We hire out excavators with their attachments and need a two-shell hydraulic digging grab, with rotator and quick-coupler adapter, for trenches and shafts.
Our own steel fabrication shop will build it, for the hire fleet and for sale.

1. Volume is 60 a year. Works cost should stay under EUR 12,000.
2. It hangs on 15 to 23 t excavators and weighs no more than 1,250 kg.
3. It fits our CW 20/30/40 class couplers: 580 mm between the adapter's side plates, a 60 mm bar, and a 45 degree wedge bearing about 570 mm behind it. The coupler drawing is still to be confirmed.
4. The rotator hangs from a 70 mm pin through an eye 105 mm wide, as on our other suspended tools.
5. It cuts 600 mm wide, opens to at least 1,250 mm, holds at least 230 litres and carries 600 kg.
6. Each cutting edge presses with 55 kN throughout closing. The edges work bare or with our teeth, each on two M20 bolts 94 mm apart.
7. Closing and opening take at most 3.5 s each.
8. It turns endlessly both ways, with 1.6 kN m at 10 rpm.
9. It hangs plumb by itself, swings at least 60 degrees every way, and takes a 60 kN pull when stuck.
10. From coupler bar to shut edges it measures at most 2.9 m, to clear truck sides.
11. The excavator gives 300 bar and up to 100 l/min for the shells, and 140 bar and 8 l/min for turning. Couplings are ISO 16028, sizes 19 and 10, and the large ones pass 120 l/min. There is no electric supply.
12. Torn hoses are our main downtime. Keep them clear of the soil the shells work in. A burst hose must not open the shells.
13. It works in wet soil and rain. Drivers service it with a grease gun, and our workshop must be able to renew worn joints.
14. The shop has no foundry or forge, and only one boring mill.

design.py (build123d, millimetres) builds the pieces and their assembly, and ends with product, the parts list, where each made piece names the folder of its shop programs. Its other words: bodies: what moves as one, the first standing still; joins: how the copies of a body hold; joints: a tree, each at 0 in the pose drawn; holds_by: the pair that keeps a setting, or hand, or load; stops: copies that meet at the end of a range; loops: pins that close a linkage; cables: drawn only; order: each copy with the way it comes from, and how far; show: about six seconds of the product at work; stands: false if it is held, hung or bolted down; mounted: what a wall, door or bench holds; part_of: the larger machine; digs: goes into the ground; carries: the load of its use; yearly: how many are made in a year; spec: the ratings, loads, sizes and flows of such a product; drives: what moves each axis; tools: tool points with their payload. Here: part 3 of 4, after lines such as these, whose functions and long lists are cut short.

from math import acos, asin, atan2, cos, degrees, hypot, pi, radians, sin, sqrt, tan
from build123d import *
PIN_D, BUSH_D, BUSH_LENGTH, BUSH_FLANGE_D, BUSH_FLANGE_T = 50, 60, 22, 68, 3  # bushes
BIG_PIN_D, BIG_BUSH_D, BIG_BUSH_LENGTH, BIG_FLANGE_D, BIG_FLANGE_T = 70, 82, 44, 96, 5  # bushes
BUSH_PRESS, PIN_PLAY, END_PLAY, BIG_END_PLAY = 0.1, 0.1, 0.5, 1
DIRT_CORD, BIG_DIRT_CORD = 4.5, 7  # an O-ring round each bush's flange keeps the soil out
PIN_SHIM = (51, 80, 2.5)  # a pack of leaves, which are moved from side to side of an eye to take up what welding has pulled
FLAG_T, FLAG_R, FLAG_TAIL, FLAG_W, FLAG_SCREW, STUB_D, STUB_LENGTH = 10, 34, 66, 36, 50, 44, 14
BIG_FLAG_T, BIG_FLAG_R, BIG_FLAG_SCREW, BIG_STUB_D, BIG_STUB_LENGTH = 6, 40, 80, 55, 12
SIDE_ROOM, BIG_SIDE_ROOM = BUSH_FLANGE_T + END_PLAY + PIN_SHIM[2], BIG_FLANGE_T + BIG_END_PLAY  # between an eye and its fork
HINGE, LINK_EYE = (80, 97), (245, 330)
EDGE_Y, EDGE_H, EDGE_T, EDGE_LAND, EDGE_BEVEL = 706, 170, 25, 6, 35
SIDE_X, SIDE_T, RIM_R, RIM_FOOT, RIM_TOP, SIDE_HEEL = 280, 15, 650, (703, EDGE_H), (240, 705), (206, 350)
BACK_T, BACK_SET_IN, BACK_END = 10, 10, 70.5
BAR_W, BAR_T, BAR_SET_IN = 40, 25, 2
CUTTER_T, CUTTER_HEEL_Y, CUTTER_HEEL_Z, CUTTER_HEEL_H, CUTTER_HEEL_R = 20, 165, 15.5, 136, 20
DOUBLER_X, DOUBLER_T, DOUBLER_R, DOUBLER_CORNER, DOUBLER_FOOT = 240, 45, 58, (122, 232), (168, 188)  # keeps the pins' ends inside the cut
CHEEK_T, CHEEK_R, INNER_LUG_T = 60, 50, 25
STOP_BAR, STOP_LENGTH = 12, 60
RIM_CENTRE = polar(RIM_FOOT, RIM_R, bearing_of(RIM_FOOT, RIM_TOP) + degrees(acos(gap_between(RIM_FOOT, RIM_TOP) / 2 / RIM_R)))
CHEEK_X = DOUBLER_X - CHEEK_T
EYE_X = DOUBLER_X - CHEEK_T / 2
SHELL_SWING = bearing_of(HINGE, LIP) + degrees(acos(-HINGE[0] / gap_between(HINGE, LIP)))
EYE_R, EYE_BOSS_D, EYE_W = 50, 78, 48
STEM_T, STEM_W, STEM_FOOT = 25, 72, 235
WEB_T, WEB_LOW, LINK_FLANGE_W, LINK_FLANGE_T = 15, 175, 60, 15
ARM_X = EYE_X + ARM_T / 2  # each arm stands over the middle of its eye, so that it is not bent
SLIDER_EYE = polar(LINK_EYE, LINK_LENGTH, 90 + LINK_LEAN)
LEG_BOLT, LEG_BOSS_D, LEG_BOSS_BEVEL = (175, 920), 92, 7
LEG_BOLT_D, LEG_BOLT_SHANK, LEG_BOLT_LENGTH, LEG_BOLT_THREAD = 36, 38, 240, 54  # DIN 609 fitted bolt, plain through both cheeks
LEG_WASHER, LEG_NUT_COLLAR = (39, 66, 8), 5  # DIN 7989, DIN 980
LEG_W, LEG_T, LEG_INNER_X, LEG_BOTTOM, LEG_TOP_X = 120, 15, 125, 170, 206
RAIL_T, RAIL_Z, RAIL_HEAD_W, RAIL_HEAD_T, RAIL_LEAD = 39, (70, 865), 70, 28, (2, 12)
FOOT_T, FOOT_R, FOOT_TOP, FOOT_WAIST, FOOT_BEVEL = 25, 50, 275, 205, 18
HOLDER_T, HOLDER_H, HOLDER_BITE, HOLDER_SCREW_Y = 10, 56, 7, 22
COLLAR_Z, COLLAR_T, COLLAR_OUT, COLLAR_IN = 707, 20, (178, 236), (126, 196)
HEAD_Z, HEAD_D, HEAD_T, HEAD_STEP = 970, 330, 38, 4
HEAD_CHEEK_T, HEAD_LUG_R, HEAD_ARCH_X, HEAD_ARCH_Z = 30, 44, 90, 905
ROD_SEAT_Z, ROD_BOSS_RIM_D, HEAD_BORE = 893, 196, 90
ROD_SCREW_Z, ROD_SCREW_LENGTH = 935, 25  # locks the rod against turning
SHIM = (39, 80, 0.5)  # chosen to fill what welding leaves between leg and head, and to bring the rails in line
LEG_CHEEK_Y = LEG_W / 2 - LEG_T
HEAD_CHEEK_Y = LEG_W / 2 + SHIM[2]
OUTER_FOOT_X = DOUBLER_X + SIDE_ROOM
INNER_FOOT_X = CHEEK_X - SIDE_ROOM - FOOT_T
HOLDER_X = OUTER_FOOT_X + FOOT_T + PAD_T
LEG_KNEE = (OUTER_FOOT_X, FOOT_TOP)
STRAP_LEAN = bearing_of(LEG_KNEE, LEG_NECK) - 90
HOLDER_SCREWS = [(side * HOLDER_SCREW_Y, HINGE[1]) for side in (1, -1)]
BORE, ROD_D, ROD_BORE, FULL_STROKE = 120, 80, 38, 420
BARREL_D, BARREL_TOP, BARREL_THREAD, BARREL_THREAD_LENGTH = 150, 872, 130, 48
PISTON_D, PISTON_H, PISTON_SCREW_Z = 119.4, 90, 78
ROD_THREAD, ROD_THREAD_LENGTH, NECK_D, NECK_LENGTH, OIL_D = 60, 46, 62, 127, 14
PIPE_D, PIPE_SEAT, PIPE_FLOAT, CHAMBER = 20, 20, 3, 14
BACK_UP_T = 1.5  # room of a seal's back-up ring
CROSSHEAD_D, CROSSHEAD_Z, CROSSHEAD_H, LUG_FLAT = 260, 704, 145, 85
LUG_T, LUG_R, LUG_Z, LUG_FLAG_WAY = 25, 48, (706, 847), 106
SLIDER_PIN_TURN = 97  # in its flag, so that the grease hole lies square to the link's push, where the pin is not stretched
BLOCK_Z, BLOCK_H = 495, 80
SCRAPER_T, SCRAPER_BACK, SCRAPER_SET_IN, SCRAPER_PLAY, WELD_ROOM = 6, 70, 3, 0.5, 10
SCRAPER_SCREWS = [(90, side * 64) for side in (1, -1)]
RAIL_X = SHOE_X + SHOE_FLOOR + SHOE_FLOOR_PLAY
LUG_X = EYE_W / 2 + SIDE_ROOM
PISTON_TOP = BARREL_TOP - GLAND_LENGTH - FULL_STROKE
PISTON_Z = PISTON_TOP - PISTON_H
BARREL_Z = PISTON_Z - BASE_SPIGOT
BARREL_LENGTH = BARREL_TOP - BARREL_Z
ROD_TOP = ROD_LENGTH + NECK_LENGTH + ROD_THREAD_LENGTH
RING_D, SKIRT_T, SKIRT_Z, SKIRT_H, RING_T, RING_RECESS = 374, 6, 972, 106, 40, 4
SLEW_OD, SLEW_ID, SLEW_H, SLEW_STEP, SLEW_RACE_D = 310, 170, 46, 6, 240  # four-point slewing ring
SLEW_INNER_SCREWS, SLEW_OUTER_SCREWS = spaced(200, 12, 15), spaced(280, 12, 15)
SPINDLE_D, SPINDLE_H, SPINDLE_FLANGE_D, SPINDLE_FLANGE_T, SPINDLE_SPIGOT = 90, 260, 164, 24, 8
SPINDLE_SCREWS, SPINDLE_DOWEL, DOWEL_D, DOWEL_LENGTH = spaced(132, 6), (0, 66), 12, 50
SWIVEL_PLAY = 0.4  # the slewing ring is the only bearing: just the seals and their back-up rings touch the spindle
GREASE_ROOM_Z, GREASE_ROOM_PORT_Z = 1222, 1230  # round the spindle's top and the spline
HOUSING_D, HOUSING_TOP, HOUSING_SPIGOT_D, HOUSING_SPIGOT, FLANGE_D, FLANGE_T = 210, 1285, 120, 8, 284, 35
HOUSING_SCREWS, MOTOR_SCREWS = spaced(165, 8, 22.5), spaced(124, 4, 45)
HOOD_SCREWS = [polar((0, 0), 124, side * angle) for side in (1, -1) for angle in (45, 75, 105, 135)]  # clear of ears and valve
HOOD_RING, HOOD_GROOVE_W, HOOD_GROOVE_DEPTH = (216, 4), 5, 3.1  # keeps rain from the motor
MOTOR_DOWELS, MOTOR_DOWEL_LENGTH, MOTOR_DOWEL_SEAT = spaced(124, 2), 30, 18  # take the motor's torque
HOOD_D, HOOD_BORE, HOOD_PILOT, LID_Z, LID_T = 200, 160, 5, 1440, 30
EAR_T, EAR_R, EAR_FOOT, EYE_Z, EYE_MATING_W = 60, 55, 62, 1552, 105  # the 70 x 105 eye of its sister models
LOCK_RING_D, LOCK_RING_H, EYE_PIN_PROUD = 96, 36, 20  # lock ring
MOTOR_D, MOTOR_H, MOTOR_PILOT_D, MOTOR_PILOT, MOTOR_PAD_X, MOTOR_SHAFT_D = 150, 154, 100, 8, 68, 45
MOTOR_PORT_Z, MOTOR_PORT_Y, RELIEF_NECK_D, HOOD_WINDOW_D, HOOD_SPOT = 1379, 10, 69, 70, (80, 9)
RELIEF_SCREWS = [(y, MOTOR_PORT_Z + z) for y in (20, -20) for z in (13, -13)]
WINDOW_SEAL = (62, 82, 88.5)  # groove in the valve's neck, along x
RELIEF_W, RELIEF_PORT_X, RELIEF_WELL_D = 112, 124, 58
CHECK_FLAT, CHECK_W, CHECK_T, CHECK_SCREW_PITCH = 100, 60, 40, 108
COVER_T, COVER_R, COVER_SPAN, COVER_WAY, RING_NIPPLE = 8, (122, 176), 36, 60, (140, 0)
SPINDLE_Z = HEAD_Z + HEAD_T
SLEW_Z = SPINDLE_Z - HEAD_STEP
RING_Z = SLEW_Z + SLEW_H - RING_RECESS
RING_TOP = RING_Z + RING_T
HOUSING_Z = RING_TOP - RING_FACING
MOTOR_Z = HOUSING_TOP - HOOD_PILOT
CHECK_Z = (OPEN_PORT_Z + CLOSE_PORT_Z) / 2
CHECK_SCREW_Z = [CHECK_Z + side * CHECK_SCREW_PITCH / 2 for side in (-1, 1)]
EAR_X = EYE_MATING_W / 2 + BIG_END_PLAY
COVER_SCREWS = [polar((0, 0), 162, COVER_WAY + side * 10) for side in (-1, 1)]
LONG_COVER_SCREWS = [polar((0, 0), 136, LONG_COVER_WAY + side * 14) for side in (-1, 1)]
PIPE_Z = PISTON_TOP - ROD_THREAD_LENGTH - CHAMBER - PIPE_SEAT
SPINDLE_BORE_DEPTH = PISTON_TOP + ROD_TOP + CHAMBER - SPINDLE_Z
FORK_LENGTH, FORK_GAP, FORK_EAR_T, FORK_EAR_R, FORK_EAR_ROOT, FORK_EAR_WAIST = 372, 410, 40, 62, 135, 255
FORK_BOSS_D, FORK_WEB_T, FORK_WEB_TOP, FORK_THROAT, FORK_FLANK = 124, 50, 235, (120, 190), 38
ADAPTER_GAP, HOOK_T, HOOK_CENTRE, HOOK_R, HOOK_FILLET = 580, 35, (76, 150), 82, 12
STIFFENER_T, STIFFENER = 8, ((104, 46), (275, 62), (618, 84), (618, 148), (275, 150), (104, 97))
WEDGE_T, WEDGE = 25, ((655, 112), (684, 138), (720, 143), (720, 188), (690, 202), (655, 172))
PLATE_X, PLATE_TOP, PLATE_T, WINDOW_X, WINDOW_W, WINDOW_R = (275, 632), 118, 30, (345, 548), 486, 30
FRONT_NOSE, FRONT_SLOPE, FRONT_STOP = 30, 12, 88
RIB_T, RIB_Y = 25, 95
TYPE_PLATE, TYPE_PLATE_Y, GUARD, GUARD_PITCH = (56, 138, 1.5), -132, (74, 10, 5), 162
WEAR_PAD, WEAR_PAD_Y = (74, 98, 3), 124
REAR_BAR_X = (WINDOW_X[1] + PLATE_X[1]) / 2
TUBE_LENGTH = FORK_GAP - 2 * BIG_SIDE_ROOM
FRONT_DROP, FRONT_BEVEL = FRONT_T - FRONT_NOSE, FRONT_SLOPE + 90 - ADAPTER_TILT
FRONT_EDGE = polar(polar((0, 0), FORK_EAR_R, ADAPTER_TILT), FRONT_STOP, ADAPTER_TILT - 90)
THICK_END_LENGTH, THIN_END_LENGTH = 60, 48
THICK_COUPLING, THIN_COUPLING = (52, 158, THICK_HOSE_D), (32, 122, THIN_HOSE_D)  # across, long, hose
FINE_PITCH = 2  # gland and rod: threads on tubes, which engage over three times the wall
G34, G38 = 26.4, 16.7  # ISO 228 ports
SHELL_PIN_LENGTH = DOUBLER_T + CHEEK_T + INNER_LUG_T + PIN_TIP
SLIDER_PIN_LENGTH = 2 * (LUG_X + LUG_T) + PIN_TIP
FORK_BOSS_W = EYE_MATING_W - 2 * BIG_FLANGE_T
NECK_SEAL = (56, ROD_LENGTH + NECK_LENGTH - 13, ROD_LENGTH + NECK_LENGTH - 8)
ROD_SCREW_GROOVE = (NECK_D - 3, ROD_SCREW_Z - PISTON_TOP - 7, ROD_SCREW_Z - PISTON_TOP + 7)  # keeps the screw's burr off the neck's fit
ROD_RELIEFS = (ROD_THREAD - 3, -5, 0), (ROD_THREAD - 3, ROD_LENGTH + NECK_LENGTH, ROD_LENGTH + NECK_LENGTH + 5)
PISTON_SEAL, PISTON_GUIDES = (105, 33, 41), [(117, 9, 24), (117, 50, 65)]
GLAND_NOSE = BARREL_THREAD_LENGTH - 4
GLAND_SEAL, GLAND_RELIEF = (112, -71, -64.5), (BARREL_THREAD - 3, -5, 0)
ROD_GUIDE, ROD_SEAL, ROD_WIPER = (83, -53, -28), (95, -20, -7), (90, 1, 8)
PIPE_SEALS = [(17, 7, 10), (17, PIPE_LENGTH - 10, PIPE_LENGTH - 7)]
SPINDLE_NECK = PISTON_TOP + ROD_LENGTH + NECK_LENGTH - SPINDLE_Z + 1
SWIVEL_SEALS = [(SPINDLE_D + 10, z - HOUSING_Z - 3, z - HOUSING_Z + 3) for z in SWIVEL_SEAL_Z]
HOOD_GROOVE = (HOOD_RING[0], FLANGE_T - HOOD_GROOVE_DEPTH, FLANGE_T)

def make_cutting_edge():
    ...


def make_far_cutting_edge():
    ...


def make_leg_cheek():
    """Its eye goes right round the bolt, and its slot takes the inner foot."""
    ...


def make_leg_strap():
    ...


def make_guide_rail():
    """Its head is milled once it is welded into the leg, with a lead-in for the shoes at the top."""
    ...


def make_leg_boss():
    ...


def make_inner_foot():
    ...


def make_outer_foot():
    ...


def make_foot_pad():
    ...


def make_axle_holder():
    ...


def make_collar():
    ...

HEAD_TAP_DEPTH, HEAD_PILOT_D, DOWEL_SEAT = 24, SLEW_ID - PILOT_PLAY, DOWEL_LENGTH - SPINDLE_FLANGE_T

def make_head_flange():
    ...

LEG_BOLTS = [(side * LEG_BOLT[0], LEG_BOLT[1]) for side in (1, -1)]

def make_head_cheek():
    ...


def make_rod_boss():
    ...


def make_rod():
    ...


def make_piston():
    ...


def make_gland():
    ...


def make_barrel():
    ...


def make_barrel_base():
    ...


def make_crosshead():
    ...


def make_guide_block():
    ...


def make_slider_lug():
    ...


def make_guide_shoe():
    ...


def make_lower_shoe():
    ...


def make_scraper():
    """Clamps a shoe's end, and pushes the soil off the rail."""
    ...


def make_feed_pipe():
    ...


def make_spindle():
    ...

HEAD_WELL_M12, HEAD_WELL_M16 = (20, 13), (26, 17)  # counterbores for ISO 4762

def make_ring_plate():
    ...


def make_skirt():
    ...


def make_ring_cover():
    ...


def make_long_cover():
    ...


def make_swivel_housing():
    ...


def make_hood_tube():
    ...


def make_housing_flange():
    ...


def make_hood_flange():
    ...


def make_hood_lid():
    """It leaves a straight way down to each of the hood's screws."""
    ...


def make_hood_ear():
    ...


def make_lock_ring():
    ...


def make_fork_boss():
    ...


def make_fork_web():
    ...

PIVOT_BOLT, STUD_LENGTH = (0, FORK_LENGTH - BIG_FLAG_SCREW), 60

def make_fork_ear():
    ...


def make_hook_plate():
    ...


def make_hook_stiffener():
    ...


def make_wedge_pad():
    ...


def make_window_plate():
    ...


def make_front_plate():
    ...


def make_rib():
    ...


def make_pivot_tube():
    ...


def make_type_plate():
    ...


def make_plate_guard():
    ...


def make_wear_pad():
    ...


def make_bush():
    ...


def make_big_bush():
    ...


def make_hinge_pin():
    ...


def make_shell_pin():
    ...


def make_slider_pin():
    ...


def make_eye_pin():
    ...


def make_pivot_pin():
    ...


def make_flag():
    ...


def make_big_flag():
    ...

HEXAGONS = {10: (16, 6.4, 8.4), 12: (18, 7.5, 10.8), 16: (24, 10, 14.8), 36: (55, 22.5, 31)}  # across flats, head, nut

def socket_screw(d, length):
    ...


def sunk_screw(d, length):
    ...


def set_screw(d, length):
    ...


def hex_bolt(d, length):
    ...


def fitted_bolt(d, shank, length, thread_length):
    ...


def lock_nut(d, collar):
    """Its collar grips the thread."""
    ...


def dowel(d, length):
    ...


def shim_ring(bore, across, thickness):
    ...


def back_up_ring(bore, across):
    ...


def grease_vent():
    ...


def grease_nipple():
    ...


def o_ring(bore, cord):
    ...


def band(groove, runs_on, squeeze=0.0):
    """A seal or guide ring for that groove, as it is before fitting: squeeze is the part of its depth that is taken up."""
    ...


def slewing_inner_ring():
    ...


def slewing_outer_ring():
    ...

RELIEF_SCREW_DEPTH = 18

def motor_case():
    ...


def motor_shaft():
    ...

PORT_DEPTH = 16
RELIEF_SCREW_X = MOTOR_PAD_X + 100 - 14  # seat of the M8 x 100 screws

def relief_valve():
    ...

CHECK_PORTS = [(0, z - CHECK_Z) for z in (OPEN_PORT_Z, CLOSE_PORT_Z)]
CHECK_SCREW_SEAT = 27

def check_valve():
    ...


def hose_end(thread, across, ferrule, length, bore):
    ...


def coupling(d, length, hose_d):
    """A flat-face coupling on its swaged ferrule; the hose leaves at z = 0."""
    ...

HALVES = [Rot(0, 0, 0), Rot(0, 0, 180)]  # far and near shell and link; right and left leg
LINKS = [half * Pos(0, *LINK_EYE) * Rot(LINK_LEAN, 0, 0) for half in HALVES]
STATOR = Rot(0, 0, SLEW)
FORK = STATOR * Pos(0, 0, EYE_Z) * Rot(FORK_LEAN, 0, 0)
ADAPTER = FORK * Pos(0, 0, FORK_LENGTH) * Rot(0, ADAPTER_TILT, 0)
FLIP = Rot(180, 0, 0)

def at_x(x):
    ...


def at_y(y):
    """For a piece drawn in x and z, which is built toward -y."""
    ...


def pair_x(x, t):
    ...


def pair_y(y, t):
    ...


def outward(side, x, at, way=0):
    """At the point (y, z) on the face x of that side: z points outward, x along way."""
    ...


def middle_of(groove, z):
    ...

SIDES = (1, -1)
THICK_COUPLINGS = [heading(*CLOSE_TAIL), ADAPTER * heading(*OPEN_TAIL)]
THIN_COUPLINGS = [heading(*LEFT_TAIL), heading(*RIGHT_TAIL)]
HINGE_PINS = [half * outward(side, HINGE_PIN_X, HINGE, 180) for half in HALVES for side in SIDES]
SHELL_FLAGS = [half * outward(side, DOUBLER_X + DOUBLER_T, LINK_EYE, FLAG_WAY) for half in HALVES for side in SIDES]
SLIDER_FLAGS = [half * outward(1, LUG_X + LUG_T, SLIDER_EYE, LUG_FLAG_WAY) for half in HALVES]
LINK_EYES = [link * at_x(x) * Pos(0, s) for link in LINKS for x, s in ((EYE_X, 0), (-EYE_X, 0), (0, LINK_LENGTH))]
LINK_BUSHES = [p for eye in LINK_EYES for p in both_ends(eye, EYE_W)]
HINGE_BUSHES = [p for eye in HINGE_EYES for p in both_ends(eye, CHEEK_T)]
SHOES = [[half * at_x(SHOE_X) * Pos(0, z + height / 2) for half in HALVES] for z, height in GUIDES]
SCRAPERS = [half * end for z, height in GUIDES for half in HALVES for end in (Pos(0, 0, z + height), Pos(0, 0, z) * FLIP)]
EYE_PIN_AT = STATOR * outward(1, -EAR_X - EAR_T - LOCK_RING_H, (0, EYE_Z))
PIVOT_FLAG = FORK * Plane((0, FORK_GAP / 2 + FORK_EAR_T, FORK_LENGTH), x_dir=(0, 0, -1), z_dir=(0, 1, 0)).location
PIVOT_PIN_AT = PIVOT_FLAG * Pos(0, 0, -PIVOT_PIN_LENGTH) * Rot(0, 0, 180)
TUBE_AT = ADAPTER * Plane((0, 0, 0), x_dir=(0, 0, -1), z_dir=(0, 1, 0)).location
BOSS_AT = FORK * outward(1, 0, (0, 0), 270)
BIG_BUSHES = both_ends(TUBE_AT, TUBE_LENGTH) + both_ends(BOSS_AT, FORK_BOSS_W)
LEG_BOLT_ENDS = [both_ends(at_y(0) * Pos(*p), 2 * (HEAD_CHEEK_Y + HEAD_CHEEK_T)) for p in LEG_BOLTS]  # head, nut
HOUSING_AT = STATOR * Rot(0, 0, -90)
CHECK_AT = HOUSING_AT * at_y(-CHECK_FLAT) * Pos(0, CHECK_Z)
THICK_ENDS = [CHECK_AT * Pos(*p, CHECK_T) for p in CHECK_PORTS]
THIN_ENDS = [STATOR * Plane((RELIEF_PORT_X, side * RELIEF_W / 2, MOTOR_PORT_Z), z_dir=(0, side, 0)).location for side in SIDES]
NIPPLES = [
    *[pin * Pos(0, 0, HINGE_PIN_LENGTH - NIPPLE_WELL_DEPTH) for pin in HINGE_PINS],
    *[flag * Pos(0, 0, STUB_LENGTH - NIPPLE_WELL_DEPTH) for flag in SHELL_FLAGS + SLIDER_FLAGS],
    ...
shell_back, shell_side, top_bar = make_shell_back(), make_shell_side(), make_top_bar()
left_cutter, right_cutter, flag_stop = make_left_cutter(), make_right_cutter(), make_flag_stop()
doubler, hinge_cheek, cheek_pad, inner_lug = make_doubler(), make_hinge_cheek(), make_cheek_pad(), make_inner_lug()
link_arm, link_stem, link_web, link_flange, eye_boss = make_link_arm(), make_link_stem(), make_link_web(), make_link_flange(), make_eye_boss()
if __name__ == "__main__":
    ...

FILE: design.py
    leg_cheek, leg_strap, guide_rail, leg_boss = make_leg_cheek(), make_leg_strap(), make_guide_rail(), make_leg_boss()
    outer_foot, inner_foot, foot_pad, axle_holder = make_outer_foot(), make_inner_foot(), make_foot_pad(), make_axle_holder()
    collar, head_cheek, slider_lug = make_collar(), make_head_cheek(), make_slider_lug()
    guide_shoe, lower_shoe, scraper = make_guide_shoe(), make_lower_shoe(), make_scraper()
    hood_ear, fork_ear, rib, plate_guard = make_hood_ear(), make_fork_ear(), make_rib(), make_plate_guard()
    hook_plate, hook_stiffener, wedge_pad = make_hook_plate(), make_hook_stiffener(), make_wedge_pad()
    hinge_pin, shell_pin, slider_pin, flag = make_hinge_pin(), make_shell_pin(), make_slider_pin(), make_flag()
    bush, big_bush, nipple = make_bush(), make_big_bush(), grease_nipple()
    dirt_ring, big_dirt_ring, pin_shim = o_ring(BUSH_FLANGE_D, DIRT_CORD), o_ring(BIG_FLANGE_D, BIG_DIRT_CORD), shim_ring(*PIN_SHIM)
    keeper_screw, long_cover_screw, shoe_screw, ring_screw = sunk_screw(10, 30), sunk_screw(10, 20), socket_screw(8, 20), socket_screw(12, 45)
    housing_screw, hood_screw, motor_screw = socket_screw(16, 200), socket_screw(16, 60), socket_screw(12, 160)
    relief_screw, check_screw, cover_screw = socket_screw(8, 100), socket_screw(10, 40), hex_bolt(10, 20)
    lock_ring, cross_bolt, cross_nut = make_lock_ring(), hex_bolt(12, 120), lock_nut(12, 3.6)
    leg_bolt, leg_nut = fitted_bolt(LEG_BOLT_D, LEG_BOLT_SHANK, LEG_BOLT_LENGTH, LEG_BOLT_THREAD), lock_nut(LEG_BOLT_D, LEG_NUT_COLLAR)
    leg_shim, leg_washer, motor_dowel = shim_ring(*SHIM), shim_ring(*LEG_WASHER), dowel(DOWEL_D, MOTOR_DOWEL_LENGTH)
    swivel_seal, piston_guide = band(SWIVEL_SEALS[0], SPINDLE_D, 0.12), band(PISTON_GUIDES[0], BORE - 0.06)
    swivel_back_up = back_up_ring(SPINDLE_D + 0.06, SWIVEL_SEALS[0][0] - SWIVEL_PLAY)
    pipe_ring, check_ring, relief_ring = o_ring(17, 2), o_ring(18, 2.5), o_ring(13, 2)
    thick_end, thin_end = hose_end(G34, 32, 36, THICK_END_LENGTH, OIL_D), hose_end(G38, 22, 22, THIN_END_LENGTH, 8)
    thick_coupling, thin_coupling = coupling(*THICK_COUPLING), coupling(*THIN_COUPLING)
    shim_z = BUSH_FLANGE_T + END_PLAY

    assembly = Compound(children=[
        ADAPTER * Pos(0, 0, PLATE_TOP - PLATE_T) * make_window_plate(),  # Window plate-1
        ADAPTER * Pos(FRONT_EDGE[0], 0, FRONT_EDGE[1]) * Rot(0, -FRONT_SLOPE, 0) * Pos(0, 0, -FRONT_DROP) * make_front_plate(),  # Front plate-1
        *[ADAPTER * p * hook_plate for p in pair_y(ADAPTER_GAP / 2, HOOK_T)],  # Hook plate
        *[ADAPTER * p * hook_stiffener for p in pair_y(ADAPTER_GAP / 2 + HOOK_T, STIFFENER_T)],  # Hook stiffener
        *[ADAPTER * p * wedge_pad for p in pair_y(ADAPTER_GAP / 2 + HOOK_T, WEDGE_T)],  # Wedge pad
        *[ADAPTER * p * rib for p in pair_y(RIB_Y, RIB_T)],  # Rib
        TUBE_AT * Pos(0, 0, -TUBE_LENGTH / 2) * make_pivot_tube(),  # Pivot tube-1
        ADAPTER * Pos(REAR_BAR_X, TYPE_PLATE_Y, PLATE_TOP) * make_type_plate(),  # Type plate-1
        *[ADAPTER * Pos(REAR_BAR_X, TYPE_PLATE_Y + side * GUARD_PITCH / 2, PLATE_TOP) * plate_guard for side in SIDES],  # Plate guard
        ADAPTER * Pos(REAR_BAR_X, WEAR_PAD_Y, PLATE_TOP) * make_wear_pad(),  # Wear pad-1
        *[p * big_bush for p in BIG_BUSHES],  # Big bush
        *[p * Pos(0, 0, BIG_SIDE_ROOM / 2) * big_dirt_ring for p in BIG_BUSHES],  # Big O-ring
        BOSS_AT * Pos(0, 0, -FORK_BOSS_W / 2) * make_fork_boss(),  # Fork boss-1
        FORK * at_x(-FORK_WEB_T / 2) * make_fork_web(),  # Fork web-1
        *[FORK * p * fork_ear for p in pair_y(FORK_GAP / 2, FORK_EAR_T)],  # Fork ear
        PIVOT_PIN_AT * make_pivot_pin(),  # Pivot pin-1
        PIVOT_FLAG * make_big_flag(),  # Big flag-1
        PIVOT_FLAG * Pos(BIG_FLAG_SCREW, 0, STUD_LENGTH / 2) * set_screw(16, STUD_LENGTH),  # Flag bolt-1
        PIVOT_FLAG * Pos(BIG_FLAG_SCREW, 0, BIG_FLAG_T) * lock_nut(16, 4.8),  # Flag nut-1
        EYE_PIN_AT * make_eye_pin(),  # Eye pin-1
        *[p * lock_ring for p in (EYE_PIN_AT, PIVOT_PIN_AT)],  # Lock ring
        *[p * at_x(LOCK_RING_D / 2) * Pos(0, LOCK_RING_H / 2) * cross_bolt for p in (EYE_PIN_AT, PIVOT_PIN_AT)],  # Cross bolt
        *[p * at_x(-LOCK_RING_D / 2) * Pos(0, LOCK_RING_H / 2) * FLIP * cross_nut for p in (EYE_PIN_AT, PIVOT_PIN_AT)],  # Cross nut
        *[STATOR * p * Pos(0, EYE_Z) * hood_ear for p in pair_x(EAR_X, EAR_T)],  # Hood ear
        STATOR * Pos(0, 0, LID_Z) * make_hood_lid(),  # Hood lid-1
        STATOR * Pos(0, 0, HOUSING_TOP) * make_hood_tube(),  # Hood tube-1
        STATOR * Pos(0, 0, HOUSING_TOP) * make_hood_flange(),  # Hood flange-1
        *[STATOR * Pos(*p, HOUSING_TOP + FLANGE_T) * hood_screw for p in HOOD_SCREWS],  # Hood screw
        middle_of(HOOD_GROOVE, HOUSING_TOP - FLANGE_T) * o_ring(*HOOD_RING),  # Hood O-ring-1
        STATOR * Pos(0, 0, MOTOR_Z) * motor_case(),  # Motor-1
        Pos(0, 0, MOTOR_Z) * motor_shaft(),  # Motor shaft-1
        *[STATOR * Pos(*p, MOTOR_Z + MOTOR_H - HEAD_WELL_M12[1]) * motor_screw for p in MOTOR_SCREWS],  # Motor screw
        *[HOUSING_AT * Pos(*p, MOTOR_Z - MOTOR_DOWEL_SEAT) * motor_dowel for p in MOTOR_DOWELS],  # Motor dowel
        STATOR * relief_valve(),  # Relief valve-1
        *[STATOR * at_x(MOTOR_PAD_X + 0.75) * Pos(side * MOTOR_PORT_Y, MOTOR_PORT_Z) * relief_ring for side in SIDES],  # Relief O-ring
        STATOR * at_x(0) * Pos(0, MOTOR_PORT_Z) * middle_of(WINDOW_SEAL, 0) * o_ring(WINDOW_SEAL[0], 5),  # Window O-ring-1
        *[STATOR * at_x(RELIEF_SCREW_X) * Pos(*p) * relief_screw for p in RELIEF_SCREWS],  # Relief screw
        *[p * thin_end for p in THIN_ENDS],  # Thin hose end
        HOUSING_AT * Pos(0, 0, HOUSING_Z) * make_swivel_housing(),  # Swivel housing-1
        *[middle_of(groove, HOUSING_Z) * swivel_seal for groove in SWIVEL_SEALS],  # Swivel seal
        *[Pos(0, 0, HOUSING_Z + z + 0.05) * swivel_back_up for _, z0, z1 in SWIVEL_SEALS for z in (z0 - BACK_UP_T, z1)],  # Swivel back-up ring
        HOUSING_AT * outward(1, HOUSING_D / 2, (0, GREASE_ROOM_PORT_Z)) * grease_vent(),  # Vent-1
        STATOR * Pos(0, 0, HOUSING_TOP - FLANGE_T) * make_housing_flange(),  # Housing flange-1
        *[STATOR * Pos(*p, MOTOR_Z - HEAD_WELL_M16[1]) * housing_screw for p in HOUSING_SCREWS],  # Housing screw
        CHECK_AT * check_valve(),  # Check valve-1
        *[CHECK_AT * Pos(*p, 0.95) * check_ring for p in CHECK_PORTS],  # Check O-ring
        *[CHECK_AT * Pos(0, z - CHECK_Z, CHECK_SCREW_SEAT) * check_screw for z in CHECK_SCREW_Z],  # Check screw
        *[p * thick_end for p in THICK_ENDS],  # Thick hose end
        STATOR * Pos(0, 0, RING_Z) * make_ring_plate(),  # Ring plate-1
        STATOR * Pos(0, 0, SKIRT_Z) * make_skirt(),  # Skirt-1
        STATOR * Pos(0, 0, RING_TOP) * make_ring_cover(),  # Ring cover-1
        *[STATOR * Pos(*p, RING_TOP + COVER_T) * cover_screw for p in COVER_SCREWS],  # Cover screw
        STATOR * Pos(0, 0, RING_TOP) * make_long_cover(),  # Long cover-1
        *[STATOR * Pos(*p, RING_TOP + COVER_T) * long_cover_screw for p in LONG_COVER_SCREWS],  # Long cover screw
        *[STATOR * Pos(*p, RING_TOP - HEAD_WELL_M12[1]) * ring_screw for p in SLEW_OUTER_SCREWS],  # Outer ring screw
        STATOR * Pos(0, 0, SLEW_Z) * slewing_outer_ring(),  # Slewing outer ring-1
        Pos(0, 0, SLEW_Z) * slewing_inner_ring(),  # Slewing inner ring-1
        *[Pos(*p, SLEW_Z + SLEW_H - SLEW_STEP - HEAD_WELL_M12[1]) * ring_screw for p in SLEW_INNER_SCREWS],  # Inner ring screw
        Pos(0, 0, SPINDLE_Z) * make_spindle(),  # Spindle-1
        *[Pos(*p, SPINDLE_Z + SPINDLE_FLANGE_T) * ring_screw for p in SPINDLE_SCREWS],  # Spindle screw
        Pos(*SPINDLE_DOWEL, SPINDLE_Z - DOWEL_SEAT) * dowel(DOWEL_D, DOWEL_LENGTH),  # Dowel-1
        Pos(0, 0, HEAD_Z) * make_head_flange(),  # Head flange-1
        *[p * head_cheek for p in pair_y(HEAD_CHEEK_Y, HEAD_CHEEK_T)],  # Head cheek
        Pos(0, 0, ROD_SEAT_Z) * make_rod_boss(),  # Rod boss-1
        *[head * Pos(0, 0, LEG_WASHER[2]) * leg_bolt for head, _ in LEG_BOLT_ENDS],  # Leg bolt
        *[nut * Pos(0, 0, LEG_WASHER[2]) * leg_nut for _, nut in LEG_BOLT_ENDS],  # Leg nut
        *[end * leg_washer for ends in LEG_BOLT_ENDS for end in ends],  # Leg washer
        *[face * Pos(*p) * leg_shim for p in LEG_BOLTS for face in pair_y(LEG_W / 2, SHIM[2])],  # Leg shim
        *[half * p * leg_cheek for half in HALVES for p in pair_y(LEG_CHEEK_Y, LEG_T)],  # Leg cheek
        *[half * Pos(LEG_KNEE[0], 0, LEG_KNEE[1]) * Rot(0, -STRAP_LEAN, 0) * leg_strap for half in HALVES],  # Leg strap
        *[half * Pos(RAIL_X, 0, RAIL_Z[0]) * guide_rail for half in HALVES],  # Guide rail
        *[half * at_y(LEG_CHEEK_Y) * Pos(*LEG_BOLT) * leg_boss for half in HALVES],  # Leg boss
        *[half * at_x(OUTER_FOOT_X) * outer_foot for half in HALVES],  # Outer foot
        *[half * at_x(INNER_FOOT_X) * inner_foot for half in HALVES],  # Inner foot
        *[half * at_x(OUTER_FOOT_X + FOOT_T) * foot_pad for half in HALVES],  # Foot pad
        *[half * Pos(0, 0, COLLAR_Z) * collar for half in HALVES],  # Collar
        *[p * hinge_pin for p in HINGE_PINS],  # Hinge pin
        *[half * at_x(HOLDER_X) * axle_holder for half in HALVES],  # Axle holder
        *[half * at_x(HOLDER_X + HOLDER_T) * Pos(*p) * keeper_screw for half in HALVES for p in HOLDER_SCREWS],  # Holder screw

        Pos(0, 0, PISTON_TOP) * make_rod(),  # Rod-1
        at_x(ROD_SCREW_GROOVE[0] / 2 + ROD_SCREW_LENGTH) * Pos(0, ROD_SCREW_Z) * set_screw(12, ROD_SCREW_LENGTH),  # Rod screw-1
        middle_of(NECK_SEAL, PISTON_TOP) * o_ring(NECK_SEAL[0], 3.5),  # Neck O-ring-1
        Pos(0, 0, PISTON_TOP + NECK_SEAL[1] - BACK_UP_T) * back_up_ring(NECK_SEAL[0], NECK_D - 0.04),  # Neck back-up ring-1
        Pos(0, 0, PIPE_Z) * make_feed_pipe(),  # Feed pipe-1
        *[middle_of(groove, PIPE_Z) * pipe_ring for groove in PIPE_SEALS],  # Pipe O-ring
        Pos(0, 0, PISTON_Z) * make_piston(),  # Piston-1
        at_x(ROD_THREAD / 2 + 25) * Pos(0, PISTON_Z + PISTON_SCREW_Z) * set_screw(10, 25),  # Piston screw-1
        middle_of(PISTON_SEAL, PISTON_Z) * band(PISTON_SEAL, BORE, 0.12),  # Piston seal-1
        *[middle_of(groove, PISTON_Z) * piston_guide for groove in PISTON_GUIDES],  # Piston guide
        Pos(0, 0, BARREL_Z) * make_barrel(),  # Barrel-1
        Pos(0, 0, BARREL_Z) * make_barrel_base(),  # Barrel base-1
        Pos(0, 0, CROSSHEAD_Z) * make_crosshead(),  # Crosshead-1
        *[half * p * slider_lug for half in HALVES for p in pair_x(LUG_X, LUG_T)],  # Slider lug
        Pos(0, 0, BLOCK_Z) * make_guide_block(),  # Guide block-1
        *[p * guide_shoe for p in SHOES[0]],  # Guide shoe
        *[p * lower_shoe for p in SHOES[1]],  # Lower shoe
        *[p * scraper for p in SCRAPERS],  # Scraper
        *[at * Pos(*p, SCRAPER_T) * shoe_screw for at in SCRAPERS for p in SCRAPER_SCREWS],  # Shoe screw
        Pos(0, 0, BARREL_TOP) * make_gland(),  # Gland-1
        middle_of(GLAND_SEAL, BARREL_TOP) * o_ring(GLAND_SEAL[0], 5),  # Gland O-ring-1
        Pos(0, 0, BARREL_TOP + GLAND_SEAL[2] + 0.1) * back_up_ring(GLAND_SEAL[0], BORE - 0.04),  # Gland back-up ring-1
        middle_of(ROD_GUIDE, BARREL_TOP) * band(ROD_GUIDE, ROD_D + 0.06),  # Rod guide-1
        middle_of(ROD_SEAL, BARREL_TOP) * band(ROD_SEAL, ROD_D, 0.12),  # Rod seal-1
        middle_of(ROD_WIPER, BARREL_TOP) * band(ROD_WIPER, ROD_D, 0.12),  # Wiper-1
        *[p * Pos(0, 0, -SLIDER_PIN_LENGTH) * Rot(0, 0, SLIDER_PIN_TURN) * slider_pin for p in SLIDER_FLAGS],  # Slider pin
        *[link * Plane((side * ARM_X, 0, 0), x_dir=(0, 0, 1), z_dir=(-side, 0, 0)).location * link_arm for link in LINKS for side in SIDES],  # Link arm
        *[link * at_x(-STEM_T / 2) * link_stem for link in LINKS],  # Link stem
        *[link * at_y(WEB_T / 2) * link_web for link in LINKS],  # Link web
        *[link * Pos(0, 0, WEB_LOW - LINK_FLANGE_T / 2) * link_flange for link in LINKS],  # Link flange
        *[p * Pos(0, 0, -EYE_W / 2) * eye_boss for p in LINK_EYES],  # Eye boss
        *[p * bush for p in LINK_BUSHES],  # Link bush
        *[p * Pos(0, 0, shim_z / 2) * dirt_ring for p in LINK_BUSHES],  # Link O-ring
        *[p * Pos(0, 0, shim_z) * pin_shim for p in LINK_BUSHES],  # Link shim
        *[half * at_x(-SIDE_X) * Pos(*RIM_CENTRE) * shell_back for half in HALVES],  # Shell back
        *[half * p * shell_side for half in HALVES for p in pair_x(SIDE_X, SIDE_T)],  # Shell side
        HALVES[0] * at_y(EDGE_Y) * make_far_cutting_edge(),  # Far cutting edge-1
        HALVES[1] * at_y(EDGE_Y) * make_cutting_edge(),  # Cutting edge-1
        *[half * at_x(-SIDE_X - CUTTER_T) * left_cutter for half in HALVES],  # Left cutter
        *[half * at_x(SIDE_X) * right_cutter for half in HALVES],  # Right cutter
        *[half * Pos(0, *RIM_CENTRE) * Rot(BACK_END, 0, 0) * Pos(0, RIM_R - BAR_SET_IN - BAR_W / 2, BAR_T / 2) * top_bar for half in HALVES],  # Top bar
        *[half * p * doubler for half in HALVES for p in pair_x(DOUBLER_X, DOUBLER_T)],  # Doubler
        *[half * p * cheek_pad for half in HALVES for p in pair_x(DOUBLER_X, SIDE_X - DOUBLER_X)],  # Cheek pad
        *[half * p * hinge_cheek for half in HALVES for p in pair_x(CHEEK_X, CHEEK_T)],  # Hinge cheek
        *[half * p * inner_lug for half in HALVES for p in pair_x(CHEEK_X - INNER_LUG_T, INNER_LUG_T)],  # Inner lug
        *[p * Pos(FLAG_TAIL + 1 + STOP_BAR / 2, 0, STOP_BAR / 2) * flag_stop for p in SHELL_FLAGS],  # Flag stop
        *[p * bush for p in HINGE_BUSHES],  # Hinge bush
        *[p * Pos(0, 0, shim_z / 2) * dirt_ring for p in HINGE_BUSHES],  # Hinge O-ring
        *[p * Pos(0, 0, shim_z) * pin_shim for p in HINGE_BUSHES],  # Hinge shim
        *[p * Pos(0, 0, -SHELL_PIN_LENGTH) * shell_pin for p in SHELL_FLAGS],  # Shell pin
        *[p * flag for p in SHELL_FLAGS + SLIDER_FLAGS],  # Flag
        *[p * Pos(FLAG_SCREW, 0, FLAG_T) * keeper_screw for p in SHELL_FLAGS + SLIDER_FLAGS],  # Flag screw
        *[p * nipple for p in NIPPLES],  # Nipple
        *[p * thick_coupling for p in THICK_COUPLINGS],  # Thick coupling
        *[p * thin_coupling for p in THIN_COUPLINGS],  # Thin coupling
    ])


# ---- The product
def copies(name, *numbers):
    return [f"{name}-{k}" for k in numbers]


def upto(name, count):
    return copies(name, *range(1, count + 1))


def two(name, k):
    """The two copies of pair k, counted from 0."""
    return copies(name, 2 * k + 1, 2 * k + 2)


def spot(frame, *point):
    return [round(v, 3) for v in (frame * Pos(*point)).position]


def way(frame, *direction):
    return [round(v, 5) for v in (frame * Pos(*direction)).position - frame.position]


def put(names, direction=None, travel=0, frame=HALVES[0]):
    step = {"put": [names] if isinstance(names, str) else names}
    return {**step, "from": way(frame, *direction), "travel": travel} if direction else step


def sprung(*names):
    """Split guide and back-up rings are opened into their grooves; seals are stretched or folded into theirs"""
    return [{"put": [name], "in_place": "opened"} for name in names]


def group(name, *steps):
    return {"group": name, "steps": list(steps)}


def made(material, finish, *names, **more):
    return {name: {"folder": name.lower().replace(" ", "_"), "material": material, "finish": finish, **more} for name in names}


def thread(male, d, pitch, start, end):
    return {"male": male, "d": d, "pitch": pitch, "from": list(start), "to": list(end)}


def upright(male, d, pitch, z0, z1, at=(0, 0)):
    return thread(male, d, pitch, (*at, z0), (*at, z1))


def bought(name, finish="zinc steel", material="steel", **more):
    return {"bought": name, "finish": finish, "material": material, **more}


def seal(name, material="rubber NBR"):
    return bought(name, "black rubber", material)


S355, WEAR, CRMO, C45 = "structural steel S355", "wear steel 450 HB", "alloy steel 42CrMo4", "steel C45"
SHELL_PAINT, FRAME_PAINT, ROTATOR_PAINT, ADAPTER_PAINT = "#7b5a46 paint", "#5e5246 paint", "#45464a paint", "#6e5338 paint"
SLEWING_RING = "four-point slewing ring bearing 170 x 310 x 46, sealed, greased from the face"
MOTOR = "orbital hydraulic motor 800 cm3, 160 bar, 1800 N m, splined shaft"
X, Y, Z, MINUS_X, MINUS_Y, MINUS_Z = (1, 0, 0), (0, 1, 0), (0, 0, 1), (-1, 0, 0), (0, -1, 0), (0, 0, -1)

pieces = {
    **made(WEAR, SHELL_PAINT, "Shell back", "Shell side", "Cutting edge", "Far cutting edge", "Left cutter", "Right cutter"),
    **made(S355, SHELL_PAINT, "Top bar", "Doubler", "Hinge cheek", "Cheek pad", "Inner lug", "Flag stop", "Flag"),
    **made(S355, SHELL_PAINT, "Link arm", "Link stem", "Link web", "Link flange", "Eye boss"),
    **made(S355, FRAME_PAINT, "Leg cheek", "Leg strap", "Guide rail", "Leg boss", "Outer foot", "Inner foot", "Foot pad", "Axle holder", "Collar"),
    **made(S355, FRAME_PAINT, "Head flange", "Head cheek", "Rod boss", "Ring plate", "Skirt", "Ring cover", "Long cover"),
    **made(S355, ROTATOR_PAINT, "Barrel base", "Crosshead", "Guide block", "Scraper", "Slider lug", "Hood tube", "Hood flange", "Hood lid", "Hood ear"),
    **made(S355, ADAPTER_PAINT, "Fork boss", "Fork web", "Fork ear", "Big flag", "Pivot tube", "Rib", "Front plate", "Window plate"),
    **made(S355, ADAPTER_PAINT, "Hook plate", "Hook stiffener", "Wedge pad", "Wear pad", "Plate guard", "Lock ring"),
    **made(CRMO, "blackened steel", "Hinge pin", "Eye pin"),
    **made(CRMO, "steel", "Shell pin", "Slider pin", "Pivot pin"),
    **made("case-hardening steel 16MnCr5", "steel", "Big bush"),
    **made("case-hardening steel 16MnCr5", "steel", "Link bush", "Hinge bush", folder="bush"),
    **made(S355, ROTATOR_PAINT, "Swivel housing", "Housing flange"),
    **made(S355, ROTATOR_PAINT, "Barrel", threads=[upright(False, BARREL_THREAD, FINE_PITCH, BARREL_LENGTH, BARREL_LENGTH - BARREL_THREAD_LENGTH)]),
    **made(C45, "steel", "Gland", threads=[upright(True, BARREL_THREAD, FINE_PITCH, -GLAND_NOSE, GLAND_RELIEF[1])]),
    **made(CRMO, "steel", "Piston", threads=[upright(False, ROD_THREAD, FINE_PITCH, PISTON_H, PISTON_H - ROD_THREAD_LENGTH - 2)]),
    **made(CRMO, "chrome", "Rod", threads=[
        upright(True, ROD_THREAD, FINE_PITCH, -ROD_THREAD_LENGTH, -5), upright(True, ROD_THREAD, FINE_PITCH, ROD_TOP, ROD_RELIEFS[1][2])]),
    **made(CRMO, "steel", "Spindle", threads=[upright(False, ROD_THREAD, FINE_PITCH, SPINDLE_NECK, SPINDLE_BORE_DEPTH - CHAMBER + 2)]),
    **made(S355, "steel", "Feed pipe"),
    **made("phosphor bronze", "bronze", "Guide shoe", "Lower shoe"),
    **made("aluminium 5052-H32", "aluminium", "Type plate"),
    "Slewing outer ring": bought(SLEWING_RING, "steel", grams=9500, threads=[upright(False, 12, 1.75, SLEW_H, SLEW_STEP, p) for p in SLEW_OUTER_SCREWS]),
    "Slewing inner ring": bought(SLEWING_RING, "steel", grams=6300),
    "Motor": bought(MOTOR, "black paint", grams=19000, threads=[
        thread(False, 8, 1.25, (MOTOR_PAD_X, y, z - MOTOR_Z), (MOTOR_PAD_X - RELIEF_SCREW_DEPTH, y, z - MOTOR_Z)) for y, z in RELIEF_SCREWS]),
    "Motor shaft": bought(MOTOR, "steel", grams=1500),
    "Relief valve": bought("dual cross-port relief valve 160 bar, G3/8, flange mounted", FRAME_PAINT, grams=5500, threads=[
        thread(False, G38, 1.337, (RELIEF_PORT_X, side * RELIEF_W / 2, MOTOR_PORT_Z),
               (RELIEF_PORT_X, side * (RELIEF_W / 2 - PORT_DEPTH), MOTOR_PORT_Z)) for side in SIDES]),
    "Check valve": bought("pilot-operated check valve with two vented cross-port reliefs, 350 bar, 120 l/min, G3/4, flange mounted", ROTATOR_PAINT, grams=2500, threads=[
        upright(False, G34, 1.814, CHECK_T, CHECK_T - PORT_DEPTH, p) for p in CHECK_PORTS]),
    "Thick hose end": bought("swaged hose end DN19, G3/4 male with face seal, 350 bar", threads=[upright(True, G34, 1.814, 0, -13)]),
    "Thin hose end": bought("swaged hose end DN10, G3/8 male with face seal, 250 bar", threads=[upright(True, G38, 1.337, 0, -13)]),
    "Thick coupling": bought("flat-face hose coupling plug ISO 16028 size 19, 350 bar, 120 l/min, swaged on"),
    "Thin coupling": bought("flat-face hose coupling plug ISO 16028 size 10, swaged on"),
    "Nipple": bought("grease nipple DIN 71412 A M10x1", threads=[upright(True, 10, 1, 0, -5.5)]),
    "Vent": bought("grease relief fitting M10x1, opens at 1 bar", threads=[upright(True, 10, 1, 0, -5.5)]),
    "Piston screw": bought("socket set screw M10 x 25 with brass tip", threads=[upright(True, 10, 1.5, 0, -25)]),
    "Leg bolt": bought("hexagon fitted bolt DIN 609 M36 x 240, class 10.9", FRAME_PAINT, threads=[
        upright(True, LEG_BOLT_D, 4, LEG_BOLT_THREAD - LEG_BOLT_LENGTH, -LEG_BOLT_LENGTH)]),
    "Leg nut": bought("all-metal lock nut DIN 980 M36, class 10", FRAME_PAINT, threads=[upright(False, LEG_BOLT_D, 4, 0, HEXAGONS[LEG_BOLT_D][2] + LEG_NUT_COLLAR)]),
    "Leg washer": bought("hardened washer 39 x 66 x 8, sizes of DIN 7989", FRAME_PAINT),
    "Leg shim": bought("shim washer 39 x 80 x 0.5", "steel"),
    **{name: bought("pack of five pin shims 51 x 80 x 0.5", "steel") for name in ("Link shim", "Hinge shim")},
    "Swivel seal": seal("rotary seal 90 x 100 x 6, 400 bar"),
    "Piston seal": seal("piston seal 120 x 105 x 8, 400 bar"),
    "Rod seal": seal("rod seal 80 x 95 x 13, 400 bar"),
    "Wiper": seal("rod wiper 80 x 90 x 7"),
    **{name: bought(f"split guide band {size}, resin-bonded fabric", "brown plastic", "phenolic laminate", flexible=True) for name, size in {
        "Piston guide": "120 x 117 x 15", "Rod guide": "80 x 83 x 25"}.items()},
    **{name: bought(f"split back-up ring {size} x 1.4", "white plastic", "acetal (POM)", flexible=True) for name, size in {
        "Swivel back-up ring": "90 x 100", "Gland back-up ring": "112 x 120", "Neck back-up ring": "56 x 62"}.items()},
    # The O-rings that hold oil are of 90 Shore, those against soil and rain of 70.
    **{name: seal("ORING " + size) for name, size in {
        "Gland O-ring": "112x5", "Neck O-ring": "56x3.5", "Pipe O-ring": "17x2", "Check O-ring": "18x2.5", "Relief O-ring": "13x2",
        "Link O-ring": "68x4.5", "Hinge O-ring": "68x4.5", "Big O-ring": "96x7", "Hood O-ring": "216x4", "Window O-ring": "62x5"}.items()},
    # Screws and bolts without a lock nut, and the threads of gland, rod and piston, go in with thread locker.
    **{name: {"bought": size} for name, size in {
        "Holder screw": "ISO10642 M10x30", "Flag screw": "ISO10642 M10x30", "Shoe screw": "ISO4762 M8x20", "Long cover screw": "ISO10642 M10x20",
        "Inner ring screw": "ISO4762 M12x45", "Outer ring screw": "ISO4762 M12x45", "Spindle screw": "ISO4762 M12x45", "Dowel": "ISO2338 12x50",
        "Housing screw": "ISO4762 M16x200", "Hood screw": "ISO4762 M16x60", "Motor screw": "ISO4762 M12x160", "Relief screw": "ISO4762 M8x100",
        "Check screw": "ISO4762 M10x40", "Cover screw": "ISO4017 M10x20", "Cross bolt": "ISO4017 M12x120", "Cross nut": "ISO7040 M12",
        "Flag bolt": "ISO4026 M16x60", "Flag nut": "ISO7040 M16", "Rod screw": "ISO4026 M12x25", "Motor dowel": "ISO2338 12x30"}.items()},
}

bodies = {
    "adapter": [],
    "fork": ["Fork boss-1", "Fork web-1", *upto("Fork ear", 2), *copies("Big bush", 3, 4), "Pivot pin-1", "Big flag-1", "Flag bolt-1", "Flag nut-1",
             "Lock ring-2", "Cross bolt-2", "Cross nut-2", "Nipple-11", *copies("Big O-ring", 3, 4)],
    "rotator": [
        "Eye pin-1", "Lock ring-1", "Cross bolt-1", "Cross nut-1", *upto("Hood ear", 2), "Hood lid-1", "Hood tube-1", "Hood flange-1",
        *upto("Hood screw", 8), "Hood O-ring-1", "Motor-1", *upto("Motor screw", 4), *upto("Motor dowel", 2),
        "Relief valve-1", *upto("Relief O-ring", 2), "Window O-ring-1", *upto("Relief screw", 4), *upto("Thin hose end", 2),
        "Swivel housing-1", *upto("Swivel seal", 3), *upto("Swivel back-up ring", 6), "Nipple-14", "Vent-1", "Housing flange-1", *upto("Housing screw", 8),
        "Check valve-1", *upto("Check O-ring", 2), *upto("Check screw", 2), *upto("Thick hose end", 2),
        "Ring plate-1", "Skirt-1", "Ring cover-1", *upto("Cover screw", 2), "Long cover-1", *upto("Long cover screw", 2), "Nipple-13",
        *upto("Outer ring screw", 12), "Slewing outer ring-1"],
    "carrier": [
        "Slewing inner ring-1", *upto("Inner ring screw", 12), "Spindle-1", *upto("Spindle screw", 6), "Dowel-1", "Motor shaft-1", "Head flange-1", "Rod boss-1",
        *[c for name in ("Leg cheek", "Leg shim", "Leg washer", "Hinge pin", "Nipple", "Holder screw") for c in upto(name, 4)], *upto("Hinge shim", 8),
        *[c for name in ("Head cheek", "Leg bolt", "Leg nut", "Leg strap", "Guide rail", "Leg boss", "Outer foot", "Inner foot", "Foot pad", "Collar", "Axle holder")
          for c in upto(name, 2)],
        "Rod-1", "Rod screw-1", "Neck O-ring-1", "Neck back-up ring-1", "Feed pipe-1", *upto("Pipe O-ring", 2),
        "Piston-1", "Piston screw-1", "Piston seal-1", *upto("Piston guide", 2)],
    "slider": [
        "Barrel-1", "Barrel base-1", "Crosshead-1", "Guide block-1", *upto("Slider lug", 4),
        *upto("Guide shoe", 2), *upto("Lower shoe", 2), *upto("Scraper", 8), *upto("Shoe screw", 16), *copies("Nipple", *range(15, 23)),
        "Gland-1", "Gland O-ring-1", "Gland back-up ring-1", "Rod guide-1", "Rod seal-1", "Wiper-1",
        *upto("Slider pin", 2), *copies("Flag", 5, 6), *copies("Flag screw", 5, 6), *copies("Nipple", 9, 10), *copies("Link shim", 5, 6, 11, 12)],
}
EDGES = ["Far cutting edge-1", "Cutting edge-1"]
joins, joints, loops, order = [], [], [], []


def join(how, first, *others):
    joins.extend([first, other, how] for other in others)


# All welds are MAG fillet or bevel welds; the wear steel and the pins are preheated.
# Fillets have a throat of 6, and of 10 all round hinge cheeks, cheek pads, inner lugs, link arms, ribs and front plate, and up the sides of slider lugs and rod boss.
# The doublers are welded round to the shell sides on both faces, inside before the cheek pads go on, whose edges are bevelled to clear that seam.
# Flags and flanges are welded only on the side that nothing bears on, and the crosshead only below, 100 from the barrel's thread.
# The slider lugs are welded on before the crosshead's bore is finished, and their inner fillets are ground back beside the eye, for the shims.
# The crosshead's bevel is filled and capped with a fillet, whose toe on the barrel is ground.
# The head's cheeks are welded right through to its flange at their bevels, under the fillet, and the ends of these seams are ground.
# The barrel's base is welded right through the wall, last, after honing.
# The adapter is welded on a jig that has the coupler's bar and wedge, and the collars with the legs bolted to a dummy head.
join("weld", "Front plate-1", "Window plate-1", *upto("Rib", 2))
join("weld", "Pivot tube-1", *upto("Rib", 2))
join("weld", "Window plate-1", *upto("Rib", 2), *upto("Plate guard", 2), "Wear pad-1")
join("glue", "Type plate-1", "Window plate-1")
join("press", "Pivot tube-1", *copies("Big bush", 1, 2))
join("press", "Fork boss-1", *copies("Big bush", 3, 4))
join("weld", "Fork web-1", "Fork boss-1", *upto("Fork ear", 2))
join("weld", "Big flag-1", "Pivot pin-1")
join("weld", "Hood lid-1", "Hood tube-1", *upto("Hood ear", 2))
join("weld", "Hood flange-1", "Hood tube-1")
join("weld", "Lock ring-1", "Hood ear-2")
join("weld", "Lock ring-2", "Fork ear-2")
join("weld", "Housing flange-1", "Swivel housing-1")
join("weld", "Skirt-1", "Ring plate-1")
join("weld", "Head flange-1", "Rod boss-1", *upto("Head cheek", 2))
join("weld", "Rod boss-1", *upto("Head cheek", 2))
join("press", "Dowel-1", "Head flange-1")
join("press", "Swivel housing-1", *upto("Motor dowel", 2))
join("glue", "Feed pipe-1", "Piston-1")  # with retaining compound; its upper end floats in the spindle
join("weld", "Barrel-1", "Barrel base-1", "Crosshead-1", "Guide block-1")
join("weld", "Crosshead-1", *upto("Slider lug", 4))

for k, (name, half, link) in enumerate(zip(("far", "near"), HALVES, LINKS)):
    n = k + 1
    bosses, link_bushes = copies("Eye boss", *range(3 * k + 1, 3 * k + 4)), copies("Link bush", *range(6 * k + 1, 6 * k + 7))
    hinge_bushes, hinge_rings = (copies(piece, *range(4 * k + 1, 4 * k + 5)) for piece in ("Hinge bush", "Hinge O-ring"))
    link_rings = copies("Link O-ring", *range(6 * k + 1, 6 * k + 7))
    cutters = [f"Right cutter-{n}", f"Left cutter-{n}"]
    bodies[f"{name} link"] = [*two("Link arm", k), f"Link stem-{n}", f"Link web-{n}", f"Link flange-{n}", *bosses, *link_bushes, *link_rings]
    bodies[f"{name} shell"] = [
        f"Shell back-{n}", EDGES[k], f"Top bar-{n}", *cutters, *hinge_bushes, *hinge_rings, *two("Nipple", k + 2), *two("Link shim", 3 * k), *two("Link shim", 3 * k + 1),
        *[c for piece in ("Shell side", "Doubler", "Cheek pad", "Hinge cheek", "Inner lug", "Flag stop", "Shell pin", "Flag", "Flag screw") for c in two(piece, k)]]
    joints += [
        {"name": f"{name} shell", "type": "hinge", "on": "carrier", "moves": f"{name} shell", "at": spot(half, 0, *HINGE), "axis": way(half, *MINUS_X),
         "range": [0, SHELL_SWING]},
        {"name": f"{name} link", "type": "hinge", "on": "slider", "moves": f"{name} link", "at": spot(half, 0, *SLIDER_EYE), "axis": way(half, *X)}]
    loops.append({"between": [f"{name} link", f"{name} shell"], "at": spot(half, EYE_X, *LINK_EYE), "axis": way(half, *X)})

    join("weld", f"Hook plate-{n}", "Window plate-1", "Front plate-1", f"Hook stiffener-{n}", f"Wedge pad-{n}")
    join("weld", f"Shell back-{n}", EDGES[k], f"Top bar-{n}", *two("Shell side", k))
    join("weld", f"Link web-{n}", f"Link stem-{n}", f"Link flange-{n}")
    for arm in two("Link arm", k):
        join("weld", arm, f"Link web-{n}", f"Link stem-{n}", f"Link flange-{n}")
    join("weld", f"Outer foot-{n}", f"Foot pad-{n}", f"Leg strap-{n}")
    join("weld", f"Leg strap-{n}", f"Leg boss-{n}")
    join("weld", f"Slider pin-{n}", f"Flag-{4 + n}")
    join("weld", f"Collar-{n}", *copies("Leg cheek", n, 5 - n))
    for cheek in two("Leg cheek", k):
        join("weld", cheek, *[f"{piece}-{n}" for piece in ("Guide rail", "Leg strap", "Leg boss", "Outer foot", "Inner foot")])
    for i, (boss, plate) in enumerate(zip(bosses, [*two("Link arm", k), f"Link stem-{n}"])):
        join("weld", boss, plate)
        join("press", boss, *link_bushes[2 * i:2 * i + 2])

    shell_steps = [put(f"Shell back-{n}"), put(EDGES[k], MINUS_Z, 60, half), put(f"Top bar-{n}", MINUS_Y, 80, half)]
    for i, side in enumerate(SIDES):
        m, out = 2 * k + i + 1, (side, 0, 0)
        join("weld", f"Shell side-{m}", cutters[i], f"Doubler-{m}", f"Top bar-{n}")
        join("weld", cutters[i], EDGES[k], f"Doubler-{m}")
        join("weld", f"Cheek pad-{m}", f"Shell side-{m}", cutters[i], f"Doubler-{m}", f"Hinge cheek-{m}")
        join("weld", f"Doubler-{m}", f"Hinge cheek-{m}", f"Flag stop-{m}")
        join("weld", f"Inner lug-{m}", f"Hinge cheek-{m}")
        join("weld", f"Shell pin-{m}", f"Flag-{m}")
        join("press", f"Hinge cheek-{m}", *hinge_bushes[2 * i:2 * i + 2])
        shell_steps += [
            put(f"Shell side-{m}", out, 60, half), put(cutters[i], out, 60, half), put(f"Doubler-{m}", out, 80, half), put(f"Flag stop-{m}", out, 30, half),
            put(f"Cheek pad-{m}", (-side, 0, 0), 40, half), put(f"Hinge cheek-{m}", MINUS_Y, 300, half), put(f"Inner lug-{m}", MINUS_Y, 300, half)]
        order.append(group(f"shell pin {m}", put(f"Shell pin-{m}"), put(f"Flag-{m}", out, 30, half)))
    press_in = lambda names: [put(c, (X, MINUS_X)[i % 2], 40, half) for i, c in enumerate(names)]
    order += [
        group(f"{name} shell", *shell_steps, *press_in(hinge_bushes), *press_in(hinge_rings)),
        group(f"{name} link", put(f"Link web-{n}"), put(f"Link stem-{n}", Z, 200, link), put(f"Link flange-{n}", MINUS_Z, 40, link),
              put(f"Link arm-{2 * k + 1}", X, 260, half), put(f"Link arm-{2 * k + 2}", MINUS_X, 260, half),
              *[put(boss, side, 60, half) for boss, side in zip(bosses, (X, MINUS_X, X))], *press_in(link_bushes), *press_in(link_rings)),
        group(f"slider pin {n}", put(f"Slider pin-{n}"), put(f"Flag-{4 + n}", X, 30, half)),
        group(f"leg {n}", put(f"Guide rail-{n}"), put(f"Leg cheek-{2 * k + 1}", Y, 40, half), put(f"Leg cheek-{2 * k + 2}", MINUS_Y, 40, half),
              put(f"Leg boss-{n}", Z, 100), put(f"Inner foot-{n}", MINUS_Z, 240), put(f"Outer foot-{n}", X, 60, half),
              put(f"Leg strap-{n}", X, 100, half), put(f"Foot pad-{n}", X, 30, half))]

order += [
    group("gland", put("Gland-1"), *sprung("Gland O-ring-1", "Gland back-up ring-1", "Rod guide-1", "Rod seal-1", "Wiper-1")),
    group("pipe", put("Feed pipe-1"), *sprung(*upto("Pipe O-ring", 2))),
    group("piston", put("Piston-1"), *sprung("Piston seal-1", *upto("Piston guide", 2)), put("@pipe", Z, 100)),
    group("rod", put("Rod-1"), put("@gland", MINUS_Z, 620), put("@piston", MINUS_Z, 800), put("Piston screw-1", X, 40),
          *sprung("Neck O-ring-1", "Neck back-up ring-1")),
    group("crosshead", put("Crosshead-1"), *[put(c, Y, 60, half) for k, half in enumerate(HALVES) for c in two("Slider lug", k)]),
    group("barrel", put("Barrel-1"), put("@crosshead", Z, 200), put("Guide block-1", MINUS_Z, 330), put("Barrel base-1", MINUS_Z, 40),
          *[put([f"Guide shoe-{k + 1}", f"Lower shoe-{k + 1}"], X, 50, half) for k, half in enumerate(HALVES)],
          *[step for k, at in enumerate(SCRAPERS) for step in (put(f"Scraper-{k + 1}", Z, 15, at), put(two("Shoe screw", k), Z, 30, at))],
          put(copies("Nipple", *range(15, 19)), Y, 40), put(copies("Nipple", *range(19, 23)), MINUS_Y, 40)),
    # The rod is screwed up into the spindle by its flats, and the gland into the barrel with the rod drawn out.
    group("cylinder", put("Head flange-1"), put("Rod boss-1", MINUS_Z, 60), put("Head cheek-1", Y, 150), put("Head cheek-2", MINUS_Y, 150),
          put("Spindle-1", Z, 30), put("Dowel-1", Z, 70), put(upto("Spindle screw", 6), Z, 70),
          put("@rod", MINUS_Z, 240), put("Rod screw-1", X, 90), put("@barrel", MINUS_Z, 620)),
    group("ring", put("Ring plate-1"), put("Skirt-1", MINUS_Z, 60)),
    group("housing", put("Swivel housing-1"), put("Housing flange-1", Z, 60), put(upto("Motor dowel", 2), Z, 40),
          *sprung(*upto("Swivel back-up ring", 6), *upto("Swivel seal", 3)), put("Hood O-ring-1", Z, 15),
          put("Nipple-14", MINUS_X, 40, HOUSING_AT), put("Vent-1", X, 40, HOUSING_AT)),
    group("hood", put("Hood tube-1"), put("Hood flange-1", MINUS_Z, 60), put("Hood lid-1", Z, 40), put("Hood ear-1", Z, 40), put("Hood ear-2", Z, 40),
          put("Lock ring-1", MINUS_X, 40, STATOR)),
    group("relief valve", put("Relief valve-1"), put(upto("Relief O-ring", 2), MINUS_X, 10, STATOR), *sprung("Window O-ring-1")),
    group("check valve", put("Check valve-1"), put(upto("Check O-ring", 2), X, 10, STATOR)),
    group("fork", put("Fork web-1"), put("Fork boss-1", MINUS_Z, 80, FORK), put("Fork ear-1", Y, 50, FORK), put("Fork ear-2", MINUS_Y, 50, FORK),
          put("Lock ring-2", MINUS_Y, 50, FORK), put("Big bush-3", X, 60, FORK), put("Big bush-4", MINUS_X, 60, FORK), put("Nipple-11", MINUS_Z, 30, FORK),
          put("Big O-ring-3", X, 20, FORK), put("Big O-ring-4", MINUS_X, 20, FORK)),
    group("pivot pin", put("Pivot pin-1"), put("Big flag-1", Y, 30, FORK)),
    group("adapter", put("Front plate-1"), put("Rib-1", Y, 220, ADAPTER), put("Rib-2", MINUS_Y, 220, ADAPTER), put("Pivot tube-1", Y, 340, ADAPTER),
          put("Window plate-1", X, 60, ADAPTER),
          *[put(f"{piece}-{n}", side, 50, ADAPTER) for n, side in ((1, Y), (2, MINUS_Y)) for piece in ("Hook plate", "Hook stiffener", "Wedge pad")],
          put("Big bush-1", Y, 60, ADAPTER), put("Big bush-2", MINUS_Y, 60, ADAPTER), put("Big O-ring-1", Y, 20, ADAPTER), put("Big O-ring-2", MINUS_Y, 20, ADAPTER),
          put([*upto("Plate guard", 2), "Wear pad-1"], Z, 20, ADAPTER), put("Nipple-12", MINUS_Z, 40, ADAPTER), put("Type plate-1", Z, 20, ADAPTER)),
    put("@leg 1"), put("Collar-1", Y, 60), put("@leg 2", MINUS_X, 150), put("Collar-2", MINUS_Y, 60),
